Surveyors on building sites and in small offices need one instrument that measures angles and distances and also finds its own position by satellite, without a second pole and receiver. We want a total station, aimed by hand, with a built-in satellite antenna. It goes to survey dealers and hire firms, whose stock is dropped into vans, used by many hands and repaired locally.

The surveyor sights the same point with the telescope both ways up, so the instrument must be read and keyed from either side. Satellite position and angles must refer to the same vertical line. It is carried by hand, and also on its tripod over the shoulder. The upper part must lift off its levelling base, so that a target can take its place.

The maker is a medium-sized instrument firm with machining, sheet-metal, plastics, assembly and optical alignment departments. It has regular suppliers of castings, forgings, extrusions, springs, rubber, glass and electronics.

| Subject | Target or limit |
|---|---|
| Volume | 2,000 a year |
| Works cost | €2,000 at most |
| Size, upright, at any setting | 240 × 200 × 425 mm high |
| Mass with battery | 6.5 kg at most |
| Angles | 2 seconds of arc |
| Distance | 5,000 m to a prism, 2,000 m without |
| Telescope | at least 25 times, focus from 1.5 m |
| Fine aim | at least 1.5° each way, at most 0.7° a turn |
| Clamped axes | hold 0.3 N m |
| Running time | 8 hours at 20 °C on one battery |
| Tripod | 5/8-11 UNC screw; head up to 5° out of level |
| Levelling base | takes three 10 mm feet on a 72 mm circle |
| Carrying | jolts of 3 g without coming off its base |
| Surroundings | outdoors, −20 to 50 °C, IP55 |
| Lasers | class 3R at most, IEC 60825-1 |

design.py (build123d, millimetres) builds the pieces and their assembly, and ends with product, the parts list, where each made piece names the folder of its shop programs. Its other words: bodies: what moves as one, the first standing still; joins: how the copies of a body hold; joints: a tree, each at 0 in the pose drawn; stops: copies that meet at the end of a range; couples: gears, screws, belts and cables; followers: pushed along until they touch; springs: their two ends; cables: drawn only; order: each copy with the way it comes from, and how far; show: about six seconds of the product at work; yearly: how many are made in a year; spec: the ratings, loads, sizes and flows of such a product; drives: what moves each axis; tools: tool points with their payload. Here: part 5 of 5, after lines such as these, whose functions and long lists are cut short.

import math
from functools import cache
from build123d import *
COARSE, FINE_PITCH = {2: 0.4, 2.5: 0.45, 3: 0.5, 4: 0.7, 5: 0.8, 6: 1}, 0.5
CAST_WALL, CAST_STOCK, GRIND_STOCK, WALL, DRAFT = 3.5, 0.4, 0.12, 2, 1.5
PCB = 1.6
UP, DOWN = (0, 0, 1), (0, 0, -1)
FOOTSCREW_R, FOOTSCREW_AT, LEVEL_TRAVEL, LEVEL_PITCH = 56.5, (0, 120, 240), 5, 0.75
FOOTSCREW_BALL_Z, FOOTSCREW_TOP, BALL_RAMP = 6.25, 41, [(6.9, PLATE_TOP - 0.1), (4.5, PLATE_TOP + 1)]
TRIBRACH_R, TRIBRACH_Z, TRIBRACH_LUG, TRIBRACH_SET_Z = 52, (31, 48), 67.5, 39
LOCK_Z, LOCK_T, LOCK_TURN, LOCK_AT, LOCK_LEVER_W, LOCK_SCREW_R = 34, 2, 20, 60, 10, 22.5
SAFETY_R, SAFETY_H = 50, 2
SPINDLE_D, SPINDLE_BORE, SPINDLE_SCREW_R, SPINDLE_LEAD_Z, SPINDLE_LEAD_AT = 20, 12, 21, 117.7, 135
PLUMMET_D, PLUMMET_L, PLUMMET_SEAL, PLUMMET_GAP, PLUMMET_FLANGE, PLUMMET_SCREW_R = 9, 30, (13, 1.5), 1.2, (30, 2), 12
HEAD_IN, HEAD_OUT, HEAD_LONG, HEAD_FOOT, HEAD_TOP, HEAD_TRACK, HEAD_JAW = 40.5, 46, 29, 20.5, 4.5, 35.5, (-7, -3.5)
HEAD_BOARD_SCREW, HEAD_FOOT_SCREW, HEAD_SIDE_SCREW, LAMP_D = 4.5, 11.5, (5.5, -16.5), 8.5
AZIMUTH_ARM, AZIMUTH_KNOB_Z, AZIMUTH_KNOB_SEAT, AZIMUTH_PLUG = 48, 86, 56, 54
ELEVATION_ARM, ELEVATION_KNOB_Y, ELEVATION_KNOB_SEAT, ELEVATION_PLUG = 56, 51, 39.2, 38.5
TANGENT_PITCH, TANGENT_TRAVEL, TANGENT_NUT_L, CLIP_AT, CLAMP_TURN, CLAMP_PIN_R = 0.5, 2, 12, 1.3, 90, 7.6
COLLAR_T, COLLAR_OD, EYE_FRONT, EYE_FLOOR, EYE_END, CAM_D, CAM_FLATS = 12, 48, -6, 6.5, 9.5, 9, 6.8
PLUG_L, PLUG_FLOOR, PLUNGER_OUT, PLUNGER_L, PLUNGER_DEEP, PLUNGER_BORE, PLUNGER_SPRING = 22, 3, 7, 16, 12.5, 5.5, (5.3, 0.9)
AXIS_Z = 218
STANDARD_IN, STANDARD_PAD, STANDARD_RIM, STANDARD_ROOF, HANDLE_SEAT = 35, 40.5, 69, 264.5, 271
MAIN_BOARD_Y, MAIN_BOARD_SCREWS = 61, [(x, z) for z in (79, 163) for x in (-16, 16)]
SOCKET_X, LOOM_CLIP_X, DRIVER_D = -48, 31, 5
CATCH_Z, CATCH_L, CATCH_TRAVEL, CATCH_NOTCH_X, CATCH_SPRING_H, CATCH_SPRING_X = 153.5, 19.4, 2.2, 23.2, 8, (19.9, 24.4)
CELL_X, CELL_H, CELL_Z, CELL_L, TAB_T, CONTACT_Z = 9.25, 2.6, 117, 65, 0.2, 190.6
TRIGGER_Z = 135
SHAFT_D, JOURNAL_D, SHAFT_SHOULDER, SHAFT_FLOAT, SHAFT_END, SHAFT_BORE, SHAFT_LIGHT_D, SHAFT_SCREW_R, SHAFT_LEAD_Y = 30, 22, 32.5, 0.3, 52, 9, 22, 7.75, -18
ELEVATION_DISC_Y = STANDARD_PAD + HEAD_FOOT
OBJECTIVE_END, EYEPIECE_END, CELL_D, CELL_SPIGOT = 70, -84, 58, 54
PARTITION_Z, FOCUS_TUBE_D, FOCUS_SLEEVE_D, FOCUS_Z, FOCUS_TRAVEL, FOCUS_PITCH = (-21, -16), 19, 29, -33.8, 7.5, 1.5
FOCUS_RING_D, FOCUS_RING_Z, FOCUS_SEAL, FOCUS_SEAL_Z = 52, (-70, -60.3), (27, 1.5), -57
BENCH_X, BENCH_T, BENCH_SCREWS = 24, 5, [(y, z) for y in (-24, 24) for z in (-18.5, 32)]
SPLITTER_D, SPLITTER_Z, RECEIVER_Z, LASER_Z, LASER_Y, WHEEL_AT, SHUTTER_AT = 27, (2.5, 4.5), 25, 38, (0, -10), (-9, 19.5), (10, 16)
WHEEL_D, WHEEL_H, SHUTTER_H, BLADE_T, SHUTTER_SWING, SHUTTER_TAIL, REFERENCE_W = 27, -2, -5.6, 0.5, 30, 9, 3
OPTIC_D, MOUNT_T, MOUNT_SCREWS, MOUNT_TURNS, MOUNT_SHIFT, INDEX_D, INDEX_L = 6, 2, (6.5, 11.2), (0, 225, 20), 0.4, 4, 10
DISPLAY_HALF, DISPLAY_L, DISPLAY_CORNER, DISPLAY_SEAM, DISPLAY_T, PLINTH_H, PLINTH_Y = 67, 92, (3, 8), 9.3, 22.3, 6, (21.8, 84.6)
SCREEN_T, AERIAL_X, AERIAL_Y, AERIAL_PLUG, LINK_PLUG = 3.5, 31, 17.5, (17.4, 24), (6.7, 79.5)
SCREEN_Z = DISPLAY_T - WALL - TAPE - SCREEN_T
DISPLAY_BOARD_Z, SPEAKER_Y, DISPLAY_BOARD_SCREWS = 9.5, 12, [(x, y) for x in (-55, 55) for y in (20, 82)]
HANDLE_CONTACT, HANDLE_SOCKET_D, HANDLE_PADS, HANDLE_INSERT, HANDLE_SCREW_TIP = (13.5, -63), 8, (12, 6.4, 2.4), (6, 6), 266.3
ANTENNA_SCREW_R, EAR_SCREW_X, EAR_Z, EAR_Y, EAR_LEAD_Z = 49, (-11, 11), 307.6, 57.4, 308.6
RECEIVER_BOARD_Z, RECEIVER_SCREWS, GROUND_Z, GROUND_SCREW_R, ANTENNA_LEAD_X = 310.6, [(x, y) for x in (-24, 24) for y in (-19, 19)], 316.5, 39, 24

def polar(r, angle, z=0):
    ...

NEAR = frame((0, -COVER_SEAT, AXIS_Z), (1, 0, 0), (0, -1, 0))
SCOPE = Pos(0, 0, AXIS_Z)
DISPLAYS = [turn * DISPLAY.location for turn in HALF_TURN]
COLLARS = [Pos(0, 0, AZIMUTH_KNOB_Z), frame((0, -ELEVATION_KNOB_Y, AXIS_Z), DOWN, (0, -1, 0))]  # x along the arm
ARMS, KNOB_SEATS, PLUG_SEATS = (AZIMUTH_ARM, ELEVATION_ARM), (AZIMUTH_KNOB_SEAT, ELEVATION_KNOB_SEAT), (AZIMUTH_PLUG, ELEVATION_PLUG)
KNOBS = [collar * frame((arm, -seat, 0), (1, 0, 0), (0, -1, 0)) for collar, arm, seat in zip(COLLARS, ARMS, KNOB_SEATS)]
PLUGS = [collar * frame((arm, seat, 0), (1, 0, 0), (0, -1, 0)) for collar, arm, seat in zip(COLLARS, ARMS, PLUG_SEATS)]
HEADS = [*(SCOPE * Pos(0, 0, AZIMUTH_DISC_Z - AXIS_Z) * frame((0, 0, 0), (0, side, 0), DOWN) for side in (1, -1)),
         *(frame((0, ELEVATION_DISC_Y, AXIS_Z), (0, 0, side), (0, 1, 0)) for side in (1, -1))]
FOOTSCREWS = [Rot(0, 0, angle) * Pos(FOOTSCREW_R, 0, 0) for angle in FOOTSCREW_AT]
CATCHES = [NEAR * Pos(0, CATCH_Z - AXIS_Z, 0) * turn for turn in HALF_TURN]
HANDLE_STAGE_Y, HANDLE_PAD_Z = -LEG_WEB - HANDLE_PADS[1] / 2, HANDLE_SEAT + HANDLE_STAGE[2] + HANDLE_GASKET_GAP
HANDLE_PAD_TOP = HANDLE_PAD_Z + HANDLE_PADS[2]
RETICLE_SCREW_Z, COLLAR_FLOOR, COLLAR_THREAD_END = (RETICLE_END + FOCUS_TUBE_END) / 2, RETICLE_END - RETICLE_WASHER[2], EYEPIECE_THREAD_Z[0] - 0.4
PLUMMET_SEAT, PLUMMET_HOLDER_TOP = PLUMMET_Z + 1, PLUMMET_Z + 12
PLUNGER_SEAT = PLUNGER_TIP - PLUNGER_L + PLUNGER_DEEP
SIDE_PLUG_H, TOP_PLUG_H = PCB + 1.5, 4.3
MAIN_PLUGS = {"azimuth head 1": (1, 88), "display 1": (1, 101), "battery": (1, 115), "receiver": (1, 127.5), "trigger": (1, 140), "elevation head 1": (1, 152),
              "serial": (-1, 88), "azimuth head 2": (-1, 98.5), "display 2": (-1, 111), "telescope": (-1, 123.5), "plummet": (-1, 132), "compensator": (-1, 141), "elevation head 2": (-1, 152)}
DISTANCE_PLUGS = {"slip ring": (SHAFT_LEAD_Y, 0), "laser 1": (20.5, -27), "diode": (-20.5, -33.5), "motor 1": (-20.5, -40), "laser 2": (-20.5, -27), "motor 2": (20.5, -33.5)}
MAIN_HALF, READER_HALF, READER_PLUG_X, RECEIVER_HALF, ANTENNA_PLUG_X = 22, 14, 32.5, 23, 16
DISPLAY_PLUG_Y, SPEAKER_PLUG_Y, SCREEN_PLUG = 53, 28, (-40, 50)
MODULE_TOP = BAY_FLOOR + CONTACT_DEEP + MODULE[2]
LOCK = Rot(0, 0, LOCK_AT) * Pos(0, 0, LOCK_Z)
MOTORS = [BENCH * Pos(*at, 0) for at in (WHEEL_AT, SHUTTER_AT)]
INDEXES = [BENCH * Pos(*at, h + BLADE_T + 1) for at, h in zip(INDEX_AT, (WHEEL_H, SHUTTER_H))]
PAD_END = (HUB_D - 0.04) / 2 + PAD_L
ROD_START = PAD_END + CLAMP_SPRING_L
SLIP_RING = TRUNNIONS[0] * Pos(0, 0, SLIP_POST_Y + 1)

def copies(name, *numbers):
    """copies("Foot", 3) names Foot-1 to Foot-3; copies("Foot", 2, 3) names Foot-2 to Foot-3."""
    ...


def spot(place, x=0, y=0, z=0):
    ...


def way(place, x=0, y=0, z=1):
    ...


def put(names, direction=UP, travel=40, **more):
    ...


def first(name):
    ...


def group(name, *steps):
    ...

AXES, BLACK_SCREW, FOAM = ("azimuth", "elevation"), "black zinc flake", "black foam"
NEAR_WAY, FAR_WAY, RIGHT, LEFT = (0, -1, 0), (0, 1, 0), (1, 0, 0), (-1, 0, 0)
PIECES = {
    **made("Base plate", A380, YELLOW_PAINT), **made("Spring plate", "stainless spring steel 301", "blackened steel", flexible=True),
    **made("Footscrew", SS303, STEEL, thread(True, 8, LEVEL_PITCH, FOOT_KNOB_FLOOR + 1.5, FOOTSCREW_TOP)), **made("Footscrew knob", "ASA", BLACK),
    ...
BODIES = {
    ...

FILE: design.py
    "tribrach": ["Tribrach body-1", *copies("Footscrew bush", 3), *copies("Footscrew cap", 3), *copies("Bush set screw", 3), "Circular vial-1", "Vial O-ring-1", *copies("Circular vial screw", 3),
                 "Lock wave spring-1", "Lock cover-1", *copies("Lock cover screw", 3)],
    "lock": ["Lock ring-1", "Lock knob-1", "Lock knob screw-1"], "lock safety screw": ["Lock safety screw-1"],
    "base": ["Base-1", *copies("Foot", 3), "Axis sleeve-1", *copies("Sleeve screw", 3), "Azimuth disc hub-1", "Hub set screw-1", "Encoder disc-1", "Radial ball bearing cage-1", "Thrust ball bearing cage-1"],
    "alidade": ["Alidade-1", "Spindle-1", "Spindle nut-1", "Plummet holder-1", "Plummet O-ring-1", "Laser plummet-1", *copies("Plummet screw", 3), *copies("Compensator screw", 3),
                *copies("Spindle screw", 4), "Deck cover-1", *copies("Deck cover screw", 2), "Plate vial-1",
                *(c for name in ("Head bracket", "Encoder LED", "Reader board", "Azimuth head screw", "Elevation head screw", "Main board screw", "Dome screw", "Antenna screw", "Receiver board screw", "Display end screw", "Flap screw") for c in copies(name, 4)),
                *(c for name in ("Reader board screw", "Bush screw", "Display screw", "Display board screw", "Display side screw") for c in copies(name, 8)), *copies("Cover screw", 12), *copies("Ground plane screw", 3),
                *(c for name in ("Knob bush", "Clamp stop pin", "Plunger housing", "Plunger spring", "Elevation bush", "Shaft felt", "Loom clip", "Handle insert", "Screen tape", "Bracket screw", "Compensator disc spring", "Catch keeper", "Display gasket", "Display back", "Speaker",
                                 "Plate vial screw", "Keypad gasket", "Radio aerial", "Display seam gasket", "Display front", "Touch screen", "Keypad", "Card flap", "USB flap", "Handle cap", "Handle screw") for c in copies(name, 2)),
                *(f"{name}-1" for name in ("Shaft wave washer", "Slip ring bracket", "Slip ring stator", "Tilt compensator", "Main board", "Serial socket", "Battery cover gasket", "Encoder cover gasket", "Battery cover",
                                           "Display board", "Second display board", "Contact O-ring", "Handle socket", "Handle gasket", "Handle contacts", "Lead grommet",
                                           "Encoder cover", "Trigger key", "Battery contacts", "Handle", "Grip strip", "Antenna tray", "Antenna band", "Antenna dome", "Receiver board", "Ground plane", "Patch antenna"))],
    **{name: members for n, axis in enumerate(AXES, 1) for name, members in {
        f"{axis} collar": [f"{axis.title()} collar-1", f"Clamp pad-{n}", f"Clamp spring-{n}", f"Clamp adjusting screw-{n}"], f"{axis} clamp rod": [f"{axis.title()} clamp rod-1"],
        f"{axis} clamp knob": [f"{axis.title()} cam sleeve-1", f"Clamp knob-{n}"],
        f"{axis} tangent knob": [f"{axis.title()} tangent screw-1", f"Tangent knob-{n}", f"Tangent screw clip-{n}"], f"{axis} plunger": [f"Plunger-{n}"]}.items()},

    "telescope": [*(f"{name}-1" for name in ("Telescope body", "Elevation shaft", "Clamp drum", "Elevation disc hub", "Slip ring rotor", "Objective cell", "Objective lens", "Objective ring", "Sending mirror", "Receiving mirror",
                                             "Objective front lens", "Near-range diffuser", "Reticle wave washer", "Eyepiece O-ring",
                                             "Beam splitter", "Focus tube", "Erecting prism", "Reticle", "Reticle cell", "Reticle collar", "Reticle cover", "Shaft dowel", "Optical bench", "Beam combiner", "Avalanche photodiode", "Distance board", "Shield")),
                  *(c for name in ("Shaft set screw", "Cell set screw", "Laser", "Micro stepper", "Index sensor", "Telescope gasket", "Telescope cover", "Sight", "Sight lens", "Sight mark") for c in copies(name, 2)),
                  *(c for name in ("Bench screw", "Distance board screw", "Sight screw", "Reticle screw") for c in copies(name, 4)), *copies("Optics mount", 3), *copies("Optics mount screw", 6),
                  *copies("Hub screw", 6), *copies("Telescope cover screw", 8), "Encoder disc-2"],
    "focus ring": ["Focus sleeve-1", "Focus O-ring-1", "Focus tube O-ring-1", "Focus ring-1"], "focus lens": ["Lens carrier-1", "Carrier ball plunger-1", "Focus lens-1", "Focus nut-1", "Focus pin-1"],
    "eyepiece": ["Eyepiece-1", "Field lens-1", "Eyepiece lens-1", "Eye lens-1"], "dimming wheel": ["Micro stepper shaft-1", "Dimming wheel-1"], "shutter": ["Micro stepper shaft-2", "Shutter-1", "Reference prism-1"],
    "battery": ["Battery tub-1", "Battery face-1", *copies("Cell", 2), "Cell link-1", *copies("Cell tab", 2), "Cell protection module-1", *copies("Catch spring", 2)], **{f"catch {n}": [f"Battery catch-{n}"] for n in (1, 2)},
}

# The flaps are rubber plugs that pull out by their tabs; a strap under an end screw keeps each on its display
# Reticle, lasers, compensator, plummet and both vials are set on collimators once the axes are built.
# Lenses and code discs are bedded in silicone, which gives with the temperature.
JOINS = [*([f"{a}-{n}", f"{b}-{n}", how] for a, b, how, count in (
    ("Footscrew knob", "Footscrew", "press", 3), ("Encoder LED", "Head bracket", "glue", 4), ("Clamp stop pin", "Knob bush", "press", 2),
    ("Shaft felt", "Elevation bush", "glue", 2), ("Cell tab", "Cell", "weld", 2), ("Sight lens", "Sight", "glue", 2), ("Sight mark", "Sight", "glue", 2), ("Speaker", "Display back", "glue", 2), ("Screen tape", "Display front", "glue", 2), ("Touch screen", "Screen tape", "glue", 2),
    ("Keypad gasket", "Display front", "glue", 2), ("Laser", "Optics mount", "glue", 2), ("Card flap", "Display front", "press", 2), ("USB flap", "Display front", "press", 2)) for n in range(1, count + 1)),
    *([f"{a}-{n}", f"{b}-1", how] for a, b, how, count in (
        ("Handle socket", "Alidade", "glue", 1), ("Handle contacts", "Handle", "glue", 1), ("Laser plummet", "Plummet holder", "glue", 1), ("Handle gasket", "Handle socket", "glue", 1), ("Slip ring stator", "Slip ring bracket", "glue", 1),
        ("Slip ring rotor", "Elevation shaft", "glue", 1), ("Sending mirror", "Objective lens", "glue", 1), ("Receiving mirror", "Sending mirror", "glue", 1), ("Beam splitter", "Elevation shaft", "glue", 1),
        ("Near-range diffuser", "Beam splitter", "glue", 1), ("Objective front lens", "Objective cell", "glue", 1), ("Field lens", "Eyepiece", "glue", 1), ("Eye lens", "Eyepiece", "glue", 1),
        ("Objective lens", "Objective cell", "glue", 1), ("Objective cell", "Telescope body", "glue", 1), ("Loom clip", "Alidade", "glue", 2), ("Shaft dowel", "Telescope body", "press", 1),
        ("Carrier ball plunger", "Lens carrier", "glue", 1), ("Reference prism", "Shutter", "glue", 1), ("Lead grommet", "Antenna tray", "glue", 1),
        ("Focus lens", "Lens carrier", "glue", 1), ("Focus pin", "Focus nut", "press", 1), ("Focus pin", "Lens carrier", "press", 1), ("Focus ring", "Focus sleeve", "glue", 1), ("Erecting prism", "Focus tube", "glue", 1),
        ("Reticle", "Reticle cell", "glue", 1), ("Eyepiece lens", "Eyepiece", "glue", 1), ("Index sensor", "Optical bench", "glue", 2), ("Beam combiner", "Optical bench", "glue", 1),
        ("Micro stepper", "Optical bench", "glue", 2), ("Trigger key", "Encoder cover", "glue", 1), ("Battery contacts", "Battery cover", "glue", 1),
        ("Catch keeper", "Battery cover", "glue", 2), ("Battery face", "Battery tub", "weld", 1), ("Cell", "Cell link", "weld", 2), ("Cell tab", "Cell protection module", "solder", 2), ("Cell", "Battery tub", "glue", 2), ("Cell protection module", "Battery tub", "glue", 1),
        ("Handle cap", "Handle", "glue", 2), ("Grip strip", "Handle", "glue", 1), ("Patch antenna", "Ground plane", "glue", 1)) for n in range(1, count + 1)),
    ["Avalanche photodiode-1", "Optics mount-3", "glue"], *([aerial, "Display back-2", "glue"] for aerial in copies("Radio aerial", 2)),
    ["Encoder disc-1", "Azimuth disc hub-1", "glue"], ["Encoder disc-2", "Elevation disc hub-1", "glue"], ["Dimming wheel-1", "Micro stepper shaft-1", "glue"], ["Shutter-1", "Micro stepper shaft-2", "glue"],
    *(join for n, axis in enumerate(AXES, 1) for join in ([f"Clamp knob-{n}", f"{axis.title()} cam sleeve-1", "press"], [f"Tangent knob-{n}", f"{axis.title()} tangent screw-1", "press"]))]


def joint(name, kind, on, moves, at, axis, **more):
    return {"name": name, "type": kind, "on": on, "moves": moves, "at": list(at), "axis": list(axis), **more}


TANGENT_TURN, FINE_RANGES = TANGENT_TRAVEL / TANGENT_PITCH * 360, [round(math.degrees(TANGENT_TRAVEL / arm) + 0.1, 1) for arm in ARMS]
LEVEL_TURN, FOCUS_TURN = LEVEL_TRAVEL / LEVEL_PITCH * 360, FOCUS_TRAVEL / FOCUS_PITCH * 360
SAFETY_TURN = (SAFETY_H + 0.25) / COARSE[3] * 360
JOINTS = [
    # Each footscrew turns by itself and tilts the tribrach on the ball ends; here all three turn together and lift it
    *(joint(f"footscrew {n}", "hinge", "base plate", f"footscrew {n}", spot(at, z=FOOTSCREW_BALL_Z), UP, **({"range": [-LEVEL_TURN, LEVEL_TURN]} if n == 1 else {})) for n, at in enumerate(FOOTSCREWS, 1)),
    joint("level", "slide", "base plate", "tribrach", (0, 0, TRIBRACH_Z[0]), UP, range=[-LEVEL_TRAVEL, LEVEL_TRAVEL]),
    joint("lock", "hinge", "tribrach", "lock", (0, 0, LOCK_Z), UP, range=[0, LOCK_TURN], after={"lock safety": SAFETY_TURN}, holds_by=["Lock safety screw-1", "Tribrach body-1"]),
    joint("lock safety", "screw", "lock", "lock safety screw", spot(LOCK, SAFETY_R), DOWN, pitch=COARSE[3], range=[0, 2 * SAFETY_TURN], comes_out=True),
    joint("lift off", "slide", "tribrach", "base", (0, 0, TRIBRACH_Z[1]), UP, range=[0, 25], after={"lock safety": SAFETY_TURN, "lock": LOCK_TURN}, comes_out=True, holds_by="hand"),
    joint("azimuth", "hinge", "base", "azimuth collar", (0, 0, AZIMUTH_KNOB_Z), UP, after={"azimuth clamp": CLAMP_TURN}, holds_by=["Clamp pad-1", "Axis sleeve-1"]),
    joint("azimuth fine", "hinge", "azimuth collar", "alidade", (0, 0, AZIMUTH_KNOB_Z), UP, range=[-FINE_RANGES[0], FINE_RANGES[0]]),
    joint("elevation fine", "hinge", "alidade", "elevation collar", (0, -ELEVATION_KNOB_Y, AXIS_Z), FAR_WAY, range=[-FINE_RANGES[1], FINE_RANGES[1]]),
    joint("elevation", "hinge", "elevation collar", "telescope", (0, 0, AXIS_Z), FAR_WAY, after={"elevation clamp": CLAMP_TURN}, holds_by=["Clamp pad-2", "Clamp drum-1"]),
    *(j for axis, collar_at, knob, plug_at in zip(AXES, COLLARS, KNOBS, PLUGS) for j in (
        joint(f"{axis} clamp", "hinge", "alidade", f"{axis} clamp knob", spot(knob), way(knob), range=[0, CLAMP_TURN]),
        joint(f"{axis} clamp rod", "slide", f"{axis} collar", f"{axis} clamp rod", spot(collar_at, ROD_START), way(collar_at, 1, 0, 0), range=[-0.2, (CAM_D - CAM_FLATS) / 2 + 0.1]),
        joint(f"{axis} tangent", "screw", f"{axis} clamp knob", f"{axis} tangent knob", spot(knob), way(knob), pitch=TANGENT_PITCH, range=[-TANGENT_TURN, TANGENT_TURN]),
        joint(f"{axis} plunger", "slide", "alidade", f"{axis} plunger", spot(plug_at), way(plug_at), range=[-2.2, 2.2]))),
    joint("focus", "hinge", "telescope", "focus ring", spot(SCOPE, z=FOCUS_RING_Z[1]), UP, range=[-FOCUS_TURN, FOCUS_TURN], holds_by=["Focus O-ring-1", "Telescope body-1"]),
    joint("focus lens", "slide", "telescope", "focus lens", spot(SCOPE, z=FOCUS_Z), UP, range=[-FOCUS_TRAVEL, FOCUS_TRAVEL]),
    joint("dioptre", "screw", "telescope", "eyepiece", spot(SCOPE, z=COLLAR_FLOOR), UP, pitch=FINE_PITCH, range=[-2880, 360], after={"elevation": 90}, comes_out=True,
          holds_by=["Eyepiece O-ring-1", "Eyepiece-1"]),
    joint("dimming wheel", "hinge", "telescope", "dimming wheel", spot(MOTORS[0]), RIGHT), joint("shutter", "hinge", "telescope", "shutter", spot(MOTORS[1]), RIGHT, range=[0, SHUTTER_SWING]),
    joint("battery", "slide", "alidade", "battery", spot(NEAR, y=CATCH_Z - AXIS_Z), NEAR_WAY, range=[0, 30], after={"catch 1": CATCH_TRAVEL, "catch 2": CATCH_TRAVEL}, comes_out=True),
    *(joint(f"catch {n}", "slide", "battery", f"catch {n}", spot(at, CATCH_SPRING_X[1], 0, CATCH_SPRING_H), way(at, -1, 0, 0), range=[0, CATCH_TRAVEL]) for n, at in enumerate(CATCHES, 1)),
]


def head_steps(n):
    at = HEADS[n - 1]
    return [put(f"Reader board-{n}", way(at)), put(copies("Reader board screw", 2 * n - 1, 2 * n), way(at))]


def lamp_steps(n):
    return [first(f"Head bracket-{n}"), put(f"Encoder LED-{n}", way(HEADS[n - 1], z=-1), 30)]


def collar_group(n):
    axis, out = AXES[n - 1].title(), way(COLLARS[n - 1], 1, 0, 0)
    return group(f"{axis} collar", first(f"{axis} collar-1"), put(f"Clamp pad-{n}", out, 60), put(f"Clamp spring-{n}", out, 60), put(f"{axis} clamp rod-1", out, 60), put(f"Clamp adjusting screw-{n}", out))


def knob_steps(n):
    """The clamp knob goes on once the bush is home, so that its stops match the cam; a drift through the plunger's hole backs the pressing."""
    axis, out, back = AXES[n - 1].title(), way(KNOBS[n - 1]), way(KNOBS[n - 1], z=-1)
    return [group(f"{axis} cam", first(f"Knob bush-{n}"), put(f"Clamp stop pin-{n}", out), put(f"{axis} cam sleeve-1", back), put(f"{axis} tangent screw-1", out, 100),
                  put(f"Tangent screw clip-{n}", way(KNOBS[n - 1], -1, 0, 0), 10)),
            put(f"@{axis} cam", out, 80), put(f"Clamp knob-{n}", out), put(f"Tangent knob-{n}", out),
            group(f"{axis} plunger", first(f"Plunger housing-{n}"), put(f"Plunger spring-{n}", out), put(f"Plunger-{n}", out)), put(f"@{axis} plunger", back, 50)]


def display_steps(n):
    at = DISPLAYS[n - 1]
    out, back, end, four = way(at), way(at, z=-1), way(at, 1, 0, 0), lambda name: copies(name, 4 * n - 3, 4 * n)
    return [put(f"Display gasket-{n}", out), put(f"Display back-{n}", out), put(four("Display screw"), out), put([f"Speaker-{n}", *copies("Radio aerial", 2 * (n - 1))], out),
            put(("Second display board-1", "Display board-1")[n - 1], out), put(four("Display board screw"), out),
            put(f"Display seam gasket-{n}", out), group(f"display front {n}", first(f"Display front-{n}"), put(f"Screen tape-{n}", back), put(f"Touch screen-{n}", back), put(f"Keypad gasket-{n}", back), put(f"Keypad-{n}", back)),
            put(f"@display front {n}", out),
            put([f"Card flap-{n}", f"USB flap-{n}"], end, 15), put(copies("Flap screw", 2 * n - 1, 2 * n), end, 15), put(copies("Display end screw", 2 * n - 1, 2 * n), way(at, -1, 0, 0), 15),
            put(four("Display side screw")[:2], way(at, 0, 1, 0), 15), put(four("Display side screw")[2:], way(at, 0, -1, 0), 15)]


def scope_cover_steps(n, out):
    return [put(f"Telescope gasket-{n}", out), put(f"Telescope cover-{n}", out), put(copies("Telescope cover screw", 4 * n - 3, 4 * n), out),
            group(f"sight {n}", first(f"Sight-{n}"), put(f"Sight lens-{n}", DOWN), put(f"Sight mark-{n}", UP)), put(f"@sight {n}", out), put(copies("Sight screw", 2 * n - 1, 2 * n), out)]


# The tribrach is built by itself and the instrument then locked into it; here the lock is built round the feet
# The catches' keepers are glued with the battery in place, which sets how far the hooks reach under them.
ORDER = [
    first("Base plate-1"),
    group("footscrews", first("Spring plate-1"), *(put(f"Footscrew-{n}", polar(1, a), 25) for n, a in enumerate(FOOTSCREW_AT, 1)), put(copies("Footscrew knob", 3))),
    put("@footscrews"), put(copies("Spring plate screw", 6)), *(put(copies("Ball stop screw", 2 * n - 1, 2 * n), polar(1, a), 25) for n, a in enumerate(FOOTSCREW_AT, 1)),
    group("tribrach", first("Tribrach body-1"), put(copies("Footscrew bush", 3), DOWN), *(put(f"Bush set screw-{n}", polar(1, a), 15) for n, a in enumerate(FOOTSCREW_AT, 1)),
          put("Vial O-ring-1"), put("Circular vial-1"), put(copies("Circular vial screw", 3), DOWN),
          group("azimuth axis", first("Base-1"), put(copies("Foot", 3), DOWN), put("Axis sleeve-1"), put(copies("Sleeve screw", 3), UP, 70), collar_group(1), put("@Azimuth collar"),
                put("Azimuth disc hub-1"), put("Hub set screw-1", polar(1, 200)), put("Encoder disc-1"), put("Radial ball bearing cage-1", UP, 70), put("Thrust ball bearing cage-1"),
                put("Spindle-1", UP, 80), put("Spindle nut-1", DOWN),
                group("plummet", first("Plummet holder-1"), put("Laser plummet-1"), put("Plummet O-ring-1")), put("@plummet", DOWN, 70), put(copies("Plummet screw", 3), DOWN)),
          put("@azimuth axis"), put("Lock wave spring-1", DOWN), put("Lock ring-1", DOWN, turn={"at": [0, 0, 0], "axis": list(UP), "angle": LOCK_TURN}), put("Lock knob-1"), put("Lock knob screw-1", DOWN),
          put("Lock safety screw-1", DOWN), put("Lock cover-1", DOWN), put(copies("Lock cover screw", 3), DOWN)),
    put("@tribrach"), *({"put": [f"{name}-{n}"], "path": [[0, 0, rise], list(polar(40, a))]} for name, rise in (("Stop washer", 16), ("Stop screw", 20), ("Footscrew cap", 8)) for n, a in enumerate(FOOTSCREW_AT, 1)),
    {"put": ["Alidade-1"], "path": [[0, 0, 4.5], [16, 0, 0], [0, 0, 22], [-16, 0, 0], [0, 0, 60]]}, put(copies("Spindle screw", 4), UP, 160),
    *(step for n, out in ((1, FAR_WAY), (2, NEAR_WAY)) for step in (group(f"head {n}", *lamp_steps(n), *head_steps(n)), put(f"@head {n}", out, 60), put(copies("Azimuth head screw", 2 * n - 1, 2 * n), out))),
    put("Plate vial-1", UP, 160), put(copies("Plate vial screw", 2), UP, 160), put("Deck cover-1", UP, 160), put(copies("Deck cover screw", 2), UP, 160),
    *knob_steps(1), put("Serial socket-1", FAR_WAY), put("Loom clip-1", RIGHT), put("Loom clip-2", LEFT), *display_steps(1), *display_steps(2),
    group("telescope", first("Telescope body-1"),
          group("focus", first("Focus tube-1"), put("Erecting prism-1", UP, 60), group("carrier", first("Lens carrier-1"), put("Carrier ball plunger-1", NEAR_WAY), put("Focus lens-1")), put("@carrier"),
                put("Focus nut-1", DOWN, 60), put("Focus pin-1", RIGHT)),
          put("@focus", DOWN, 70), group("focus sleeve", first("Focus sleeve-1"), put("Focus O-ring-1", DOWN), put("Focus tube O-ring-1", DOWN)), put("@focus sleeve", DOWN, 60), put("Focus ring-1", DOWN),
          group("reticle", first("Reticle cell-1"), put("Reticle-1")), put("@reticle", DOWN),
          group("reticle collar", first("Reticle collar-1"), put("Eyepiece O-ring-1", DOWN), put("Reticle wave washer-1")), put("@reticle collar", DOWN), *(put(f"Reticle screw-{n + 1}", polar(1, 90 * n), 25) for n in range(4)),
          group("eyepiece", first("Eyepiece-1"), put("Field lens-1"), put("Eyepiece lens-1", DOWN), put("Eye lens-1", DOWN)), put("@eyepiece", DOWN), put("Reticle cover-1", DOWN)),
    put("@telescope", UP, 150), put("Elevation shaft-1", NEAR_WAY, 140), put("Shaft dowel-1", LEFT),
    *(step for n, out, back in ((1, NEAR_WAY, FAR_WAY), (2, FAR_WAY, NEAR_WAY)) for step in (group(f"bush {n}", first(f"Elevation bush-{n}"), put(f"Shaft felt-{n}", back)), put(f"@bush {n}", out))),
    put(copies("Bush screw", 4), NEAR_WAY), put(copies("Bush screw", 5, 8), FAR_WAY), put(copies("Shaft set screw", 2), RIGHT),
    put("Shaft wave washer-1", NEAR_WAY), collar_group(2), put("@Elevation collar", NEAR_WAY), put("Clamp drum-1", NEAR_WAY), put(copies("Hub screw", 3), NEAR_WAY),
    put("Slip ring bracket-1", NEAR_WAY), put(copies("Bracket screw", 2), NEAR_WAY), put(["Slip ring stator-1", "Slip ring rotor-1"], NEAR_WAY),
    *(step for n in (3, 4) for step in (group(f"head {n}", *lamp_steps(n)), put(f"@head {n}", FAR_WAY), put(copies("Elevation head screw", 2 * n - 5, 2 * n - 4), FAR_WAY))),
    group("elevation disc", first("Elevation disc hub-1"), put("Encoder disc-2", FAR_WAY)), put("@elevation disc", FAR_WAY), put(copies("Hub screw", 4, 6), FAR_WAY), *head_steps(3), *head_steps(4),
    *knob_steps(2),
    group("beam splitter", first("Beam splitter-1"), put("Near-range diffuser-1")), put("@beam splitter", UP, 70),
    group("objective", first("Objective cell-1"), put("Objective lens-1"), put("Objective front lens-1"), put("Objective ring-1"), put("Sending mirror-1", DOWN), put("Receiving mirror-1", DOWN)), put("@objective"), put("Cell set screw-1", RIGHT), put("Cell set screw-2", LEFT),
    group("distance meter", first("Optical bench-1"),
          *(step for n, optic in enumerate(("Laser-1", "Laser-2", "Avalanche photodiode-1"), 1) for step in (group(f"mount {n}", first(f"Optics mount-{n}"), put(optic, RIGHT)), put(f"@mount {n}", RIGHT))),
          put(copies("Optics mount screw", 6), RIGHT), put("Beam combiner-1", LEFT), put(copies("Index sensor", 2), RIGHT), *(put([f"Micro stepper-{n}", f"Micro stepper shaft-{n}"], RIGHT) for n in (1, 2)),
          put("Dimming wheel-1", LEFT), group("shutter", first("Shutter-1"), put("Reference prism-1", LEFT)), put("@shutter", LEFT)),
    put("@distance meter", RIGHT), put(copies("Bench screw", 4), RIGHT), put("Distance board-1", LEFT), put("Shield-1", LEFT), put(copies("Distance board screw", 4), LEFT),
    *scope_cover_steps(1, RIGHT), *scope_cover_steps(2, LEFT),
    *(put(spring, FAR_WAY) for spring in copies("Compensator disc spring", 2)), put("Tilt compensator-1", FAR_WAY), put(copies("Compensator screw", 3), FAR_WAY),
    put("Main board-1", FAR_WAY), put(copies("Main board screw", 4), FAR_WAY), put("Handle socket-1"), put("Handle gasket-1"), put(copies("Handle insert", 2)),
    group("antenna", first("Antenna tray-1"), put("Lead grommet-1"), put("Receiver board-1"), put(copies("Receiver board screw", 4)), put("Ground plane-1"), put(copies("Ground plane screw", 3)), put("Patch antenna-1"),
          put("Antenna band-1"), put("Antenna dome-1"), put(copies("Dome screw", 4), DOWN)),
    group("handle", first("Handle-1"), put("@antenna", DOWN, 70), put(copies("Antenna screw", 2), NEAR_WAY), put(copies("Antenna screw", 3, 4), FAR_WAY), put("Handle contacts-1", NEAR_WAY)), put("@handle"),
    *({"put": [f"Handle screw-{n}"], "path": [[0, 0, 8], [0, side * 30, 0]]} for n, side in ((1, -1), (2, 1))), put("Handle cap-1", NEAR_WAY), put("Handle cap-2", FAR_WAY), put("Grip strip-1"),
    put("Encoder cover gasket-1", FAR_WAY), group("encoder cover", first("Encoder cover-1"), put("Trigger key-1", FAR_WAY)), put("@encoder cover", FAR_WAY), put(copies("Cover screw", 7, 12), FAR_WAY),
    put("Battery cover gasket-1", NEAR_WAY), group("battery cover", first("Battery cover-1"), put("Battery contacts-1", FAR_WAY), put("Contact O-ring-1", NEAR_WAY)),
    put("@battery cover", NEAR_WAY), put(copies("Cover screw", 6), NEAR_WAY),
    group("battery", first("Battery tub-1"),
          group("cells", first("Cell-1"), put("Cell-2", RIGHT), put("Cell link-1", DOWN), put(copies("Cell tab", 2)), put("Cell protection module-1", FAR_WAY)),
          put("@cells", NEAR_WAY), put(copies("Catch spring", 2), NEAR_WAY), put(copies("Battery catch", 2), NEAR_WAY), put("Battery face-1", NEAR_WAY)),
    put("@battery", NEAR_WAY), put("Catch keeper-1", RIGHT, 15), put("Catch keeper-2", LEFT, 15),
]


def cable(d, body, *corners, place=Location(), finish="black plastic"):
    """A lead along straight runs, its corners rounded."""
    points = [(place * Pos(*corner)).position for corner in corners]
    runs = [(b - a).normalized() for a, b in zip(points, points[1:])]
    through = [(points[0], runs[0])]
    for corner, before, after in zip(points[1:], runs, runs[1:]):
        back = 3.3 * d * math.tan(math.radians(before.get_angle(after)) / 2)
        through += [(corner - before * back, before), (corner + after * back, after)]
    return {"d": d, "finish": finish, "through": [[body, [round(v, 2) for v in p], [round(v, 4) for v in run]] for p, run in (*through, (points[-1], runs[-1]))]}


def loom(plug, d, *corners, lane=28):
    """From a socket on the main board's edge, out to a lane beside it, and on."""
    (side, z), y = MAIN_PLUGS[plug], MAIN_BOARD_Y + SIDE_PLUG_H
    return cable(d, "alidade", (side * MAIN_HALF, y, z), (side * lane, y, z), *corners)


def to_reader(n, lane):
    return [spot(HEADS[n - 1], READER_PLUG_X, y, HEAD_TOP + SIDE_PLUG_H) for y in (lane, READER_HALF)]


def to_display(n):
    return [spot(DISPLAYS[n - 1], 0, DISPLAY_PLUG_Y, z) for z in (-13, DISPLAY_BOARD_Z - TOP_PLUG_H)]


def link_end(n):
    """The flat cable from a display board's upper edge, under the board and through the display's back into the tunnel."""
    (x, y), top, side = LINK_PLUG, DISPLAY_BOARD_Z + PCB + 0.6, 3 - 2 * n
    return [*(spot(DISPLAYS[n - 1], x, *at) for at in ((y + 4, top), (DISPLAY_L - 4, top), (DISPLAY_L - 4, 5), (59, 5), (59, -13))), (side * 38, LINK_LANE_Y, 94)]


def scope_lead(plug, start, level, *by, beside=0):
    """From the optical bench, under the cover and past the focus sleeve to the distance board."""
    y, z = DISTANCE_PLUGS[plug]
    return cable(1 if beside else 1.2, "telescope", start, (level, *start[1:]), *((level, *p) for p in by), (level, y, z), (TOP_PLUG_H - BENCH_X, y, z), place=SCOPE * Pos(beside, beside))


BAY_LANE_Y, CROSS_Z, ELEVATION_LANE_Y = -58.3, 114, ELEVATION_DISC_Y + HEAD_TOP + SIDE_PLUG_H
RECEIVER_LEAD_Z, LAMP_LEAD_Z = RECEIVER_BOARD_Z + SIDE_PLUG_H, HEAD_JAW[0] - 2.2
LINK_LANE_Y = -33  # the flat cable, 10.5 mm wide, runs between the fixed disc hub and the wall

# Electrics
# 7.4 V, 3 A: two cells through their protection and the bay's contacts to the main board's fuse, polarity guard and switching transistor; 0.35 A in use.
# The power key on either display turns that transistor on, and the processor holds it.
# 5 V, 2 A: converter on the main board, to both displays, the receiver, and over the slip ring to the distance board; 1.3 A with everything on.
# The receiver's branch has a switch that limits it to 0.85 A and reports a short; it is on only while the handle grounds its sense pin.
# One computer serves both faces, and lights the one in use. A flat cable takes video, touch, keys and sound to the second display; the computer's two aerials (4G; Bluetooth and WLAN) lie in the plastic back of its own display.
# Mean draw: computer 0.7 W, one screen 0.6, receiver 0.55, angles 0.25, distance meter 0.2 (it measures a tenth of the time); at 90% that is 2.6 W, or 8.8 hours.
# 3.3 V, 0.5 A: regulator on the main board, to its processor, the four reading heads (sensor and lamp), the compensator and the plummet, which a transistor switches.
# Receiver board: through the contacts at the handle's seat; 3.3 V, 35 mA up the coaxial lead to the antenna's amplifier. The trigger key and the serial socket go to the main board's processor.
# Both measuring axes are set by hand: there is no axis motor, brake or stop button.
CABLES = [
    loom("battery", 1.6, (29.5, 44, CROSS_Z), (29.5, -44, CROSS_Z), (20, BAY_LANE_Y, 126), (20, BAY_LANE_Y, CONTACT_Z), (8, BAY_LANE_Y, CONTACT_Z), lane=29.5),
    loom("receiver", 2, (32, 42, CROSS_Z + 2), (32, -44, CROSS_Z + 2), (23.5, BAY_LANE_Y, 128), (23.5, BAY_LANE_Y, 238), (*HANDLE_CONTACT, 256), (*HANDLE_CONTACT, HANDLE_SEAT - 7), lane=32),
    cable(2, "alidade", (HANDLE_CONTACT[0], HANDLE_STAGE_Y, HANDLE_PAD_TOP), (HANDLE_CONTACT[0], HANDLE_STAGE_Y, 284), (15, -66, EAR_LEAD_Z), (0, -66, EAR_LEAD_Z), (0, -42, EAR_LEAD_Z),
          (0, -30, RECEIVER_LEAD_Z), (0, -RECEIVER_HALF, RECEIVER_LEAD_Z)),
    cable(0.3, "alidade", *link_end(1), *link_end(2)[::-1], finish="white plastic"),
    *(cable(0.8, "alidade", *((side * AERIAL_PLUG[0], y, z) for y, z in ((AERIAL_PLUG[1], DISPLAY_BOARD_Z - 1.3), (AERIAL_Y, DISPLAY_BOARD_Z - 1.3), (AERIAL_Y, WALL + 0.3))), place=DISPLAYS[1]) for side in (-1, 1)),
    loom("telescope", 1.5, (-31, 44, CROSS_Z), (-31, -44, CROSS_Z), (-23.5, BAY_LANE_Y, 126), (-23.5, BAY_LANE_Y, 208), (-20, -68, AXIS_Z), (0, -68, AXIS_Z), spot(SLIP_RING, z=1.5), lane=31),
    loom("display 1", 2, (30, 34, 99), *to_display(1), lane=30), loom("display 2", 2, (-30, 34, 100.5), *to_display(2), lane=30),
    loom("azimuth head 1", 1.5, (26, 46, 95), *to_reader(1, 25)), loom("azimuth head 2", 1.5, (-27.5, 44, 96), (-27.5, -20, 96), *to_reader(2, 27.5), lane=27.5),
    loom("elevation head 1", 1.5, (28, MAIN_BOARD_Y + SIDE_PLUG_H, 161), (21, ELEVATION_LANE_Y, 172), *to_reader(3, 21)),
    loom("elevation head 2", 1.5, (-28, MAIN_BOARD_Y + SIDE_PLUG_H, 161), (-21, ELEVATION_LANE_Y, 172), *to_reader(4, 21)),
    loom("serial", 1.5, (-28, 31, 88), (SOCKET_X, 31, AZIMUTH_KNOB_Z), (SOCKET_X, AZIMUTH_PLUG - 14, AZIMUTH_KNOB_Z)),
    loom("plummet", 1.2, (-26.5, 46, SPINDLE_LEAD_Z), polar(37.5, SPINDLE_LEAD_AT, SPINDLE_LEAD_Z), (0, 0, SPINDLE_LEAD_Z), (0, 0, PLUMMET_SEAT + PLUMMET_L), lane=27),
    loom("compensator", 1.2, (-28, 50, 147), (-21, 50, 147)), loom("trigger", 1, (27, 76.5, TRIGGER_Z), (5, 76.5, TRIGGER_Z), lane=27),
    *(cable(0.8, "alidade", (HEAD_TRACK, -LAMP_D / 2, LAMP_LEAD_Z), (38, -20, LAMP_LEAD_Z), (38, -20, 1.5), (READER_PLUG_X, -20, HEAD_TOP + SIDE_PLUG_H),
            (READER_PLUG_X, -READER_HALF, HEAD_TOP + SIDE_PLUG_H), place=at, finish="red plastic") for at in HEADS),
    *(cable(0.3, "alidade", (*SCREEN_PLUG, DISPLAY_BOARD_Z + PCB + 0.6), (SCREEN_PLUG[0] - 8, SCREEN_PLUG[1], DISPLAY_BOARD_Z + PCB + 0.6), (SCREEN_PLUG[0] - 8, SCREEN_PLUG[1], SCREEN_Z), place=at, finish="copper") for at in DISPLAYS),
    *(cable(1, "alidade", (0, SPEAKER_Y + 4.5, 3.8), (0, 19, 3.8), (0, 25, DISPLAY_BOARD_Z - 1.5), (0, SPEAKER_PLUG_Y, DISPLAY_BOARD_Z - 1.5), place=at, finish="red plastic") for at in DISPLAYS),
    cable(1.1, "alidade", (ANTENNA_LEAD_X, 0, GROUND_Z + 1), (ANTENNA_LEAD_X, 0, RECEIVER_LEAD_Z), (ANTENNA_PLUG_X, 0, RECEIVER_LEAD_Z)),
    cable(1.5, "telescope", spot(SLIP_RING, z=-20), (0, SHAFT_LEAD_Y, AXIS_Z), (TOP_PLUG_H - BENCH_X, SHAFT_LEAD_Y, AXIS_Z)),
    scope_lead("laser 1", (BENCH_X + 14.3, LASER_Y[0], LASER_Z), 44, (20.5, 34)), scope_lead("laser 2", (BENCH_X + 14.3, LASER_Y[1], LASER_Z), 44, (-20.5, 30)),
    scope_lead("diode", (BENCH_X + 11, 0, RECEIVER_Z), 46.5, (0, 8), (-20.5, -10)),
    *(scope_lead(plug, (BENCH_X + 19.5, *at), 49, by, beside=winding) for plug, at, by in (("motor 1", WHEEL_AT, (-20.5, 0)), ("motor 2", SHUTTER_AT, (20.5, 0))) for winding in (-0.55, 0.55)),
    *(cable(1, "telescope", spot(at, z=INDEX_L), (39, *spot(at)[1:]), *((x, 1.12 * y, AXIS_Z + z) for x in (39, TOP_PLUG_H - BENCH_X)), finish="red plastic")
      for at, (y, z) in zip(INDEXES, (DISTANCE_PLUGS["motor 1"], DISTANCE_PLUGS["motor 2"]))),
    cable(0.6, "battery", *((0, z - AXIS_Z, h) for z, h in ((CELL_Z - TAB_T, CELL_H + 2.5), (CELL_Z - TAB_T, 9), (CONTACT_Z, 9), (CONTACT_Z, MODULE_TOP))), place=NEAR, finish="red plastic"),
]

clamps = lambda turn: {f"{axis} clamp": turn for axis in AXES}
product = {
    "name": "Total station with GNSS antenna (surveying instrument)", "yearly": 2000, "pieces": PIECES, "bodies": BODIES, "joins": JOINS, "joints": JOINTS, "order": ORDER, "cables": CABLES,
    "stops": [{"joint": "level", "at": -LEVEL_TRAVEL, "between": ["Footscrew bush-1", "Footscrew knob-1"]}, {"joint": "level", "at": LEVEL_TRAVEL, "between": ["Footscrew bush-1", "Stop washer-1"]},
              *({"joint": "lock", "at": at, "between": ["Lock ring-1", "Foot-1"]} for at in (0, LOCK_TURN)),
              *({"joint": f"{axis} clamp", "at": at, "between": [f"Clamp knob-{n}", f"Clamp stop pin-{n}"]} for n, axis in enumerate(AXES, 1) for at in (0, CLAMP_TURN)),
              *({"joint": f"{axis} tangent", "at": at, "between": pair} for n, axis in enumerate(AXES, 1)
                for at, pair in ((-TANGENT_TURN, [f"Tangent knob-{n}", f"Clamp knob-{n}"]), (TANGENT_TURN, [f"Tangent screw clip-{n}", f"{axis.title()} cam sleeve-1"]))),
              *({"joint": "focus lens", "at": at, "between": ["Focus pin-1", "Focus tube-1"]} for at in (-FOCUS_TRAVEL, FOCUS_TRAVEL))],
    "couples": [{"follows": "level", "drive": "footscrew 1", "ratio": -LEVEL_PITCH / 360, "between": ["Footscrew bush-1", "Footscrew-1"]},
                *({"follows": f"footscrew {n}", "drive": "level", "ratio": -360 / LEVEL_PITCH, "between": [f"Footscrew-{n}", f"Footscrew bush-{n}"]} for n in (2, 3)),
                {"follows": "focus lens", "drive": "focus", "ratio": -FOCUS_PITCH / 360, "between": ["Focus nut-1", "Focus sleeve-1"]}],
    "followers": [{"joint": "azimuth fine", "between": ["Azimuth tangent screw-1", "Azimuth collar-1"], "toward": 1}, {"joint": "elevation fine", "between": ["Elevation collar-1", "Elevation tangent screw-1"], "toward": 1},
                  *({"joint": f"{axis} plunger", "between": [f"Plunger-{n}", f"{axis.title()} collar-1"], "toward": 1} for n, axis in enumerate(AXES, 1)),
                  *({"joint": f"{axis} clamp rod", "between": [f"{axis.title()} clamp rod-1", f"{axis.title()} cam sleeve-1"], "toward": 1} for axis in AXES)],
    "springs": [*({"copy": f"Clamp spring-{n}", "from": [f"{axis} collar", spot(at, PAD_END)], "to": [f"{axis} clamp rod", spot(at, ROD_START)]} for n, (axis, at) in enumerate(zip(AXES, COLLARS), 1)),
                *({"copy": f"Plunger spring-{n}", "from": ["alidade", spot(at, z=PLUG_FLOOR)], "to": [f"{axis} plunger", spot(at, z=PLUNGER_SEAT)]} for n, (axis, at) in enumerate(zip(AXES, PLUGS), 1)),
                *({"copy": f"Catch spring-{n}", "from": ["battery", spot(at, CATCH_SPRING_X[0], 0, CATCH_SPRING_H)], "to": [f"catch {n}", spot(at, CATCH_SPRING_X[1], 0, CATCH_SPRING_H)]} for n, at in enumerate(CATCHES, 1))],
    "drives": [{"joint": name, "by": [f"Micro stepper-{n}", f"Micro stepper shaft-{n}"], "rated": 0.005, "peak": 0.01, "speed": 360} for n, name in enumerate(("dimming wheel", "shutter"), 1)],
    "tools": [{"on": "Objective cell-1", "at": spot(SCOPE, z=OBJECTIVE_END), "payload_kg": 0}],
    "show": [{"move": clamps(CLAMP_TURN), "seconds": 0.4}, {"move": {"azimuth": 60, "elevation": 90}, "seconds": 1.4}, {"move": clamps(0), "seconds": 0.4},
             {"move": {"azimuth tangent": 900, "elevation tangent": -900, "focus": 900}, "seconds": 1}, {"move": {"shutter": SHUTTER_SWING, "dimming wheel": 180}, "light": True, "seconds": 0.5},
             {"move": {**clamps(CLAMP_TURN), "shutter": 0}, "seconds": 0.4}, {"move": {"azimuth": 240, "elevation": -90}, "seconds": 1.7}, {"move": {"azimuth": 360, "elevation": 0}, "seconds": 1}],
    "spec": {"grams": 5700, "volts": 7.4, "watts": 2.6, "run_hours": 8, "ip": 55, "use": "outdoor", "celsius": [-20, 50], "mates": [["Base plate-1", "5/8-11"]]},
}
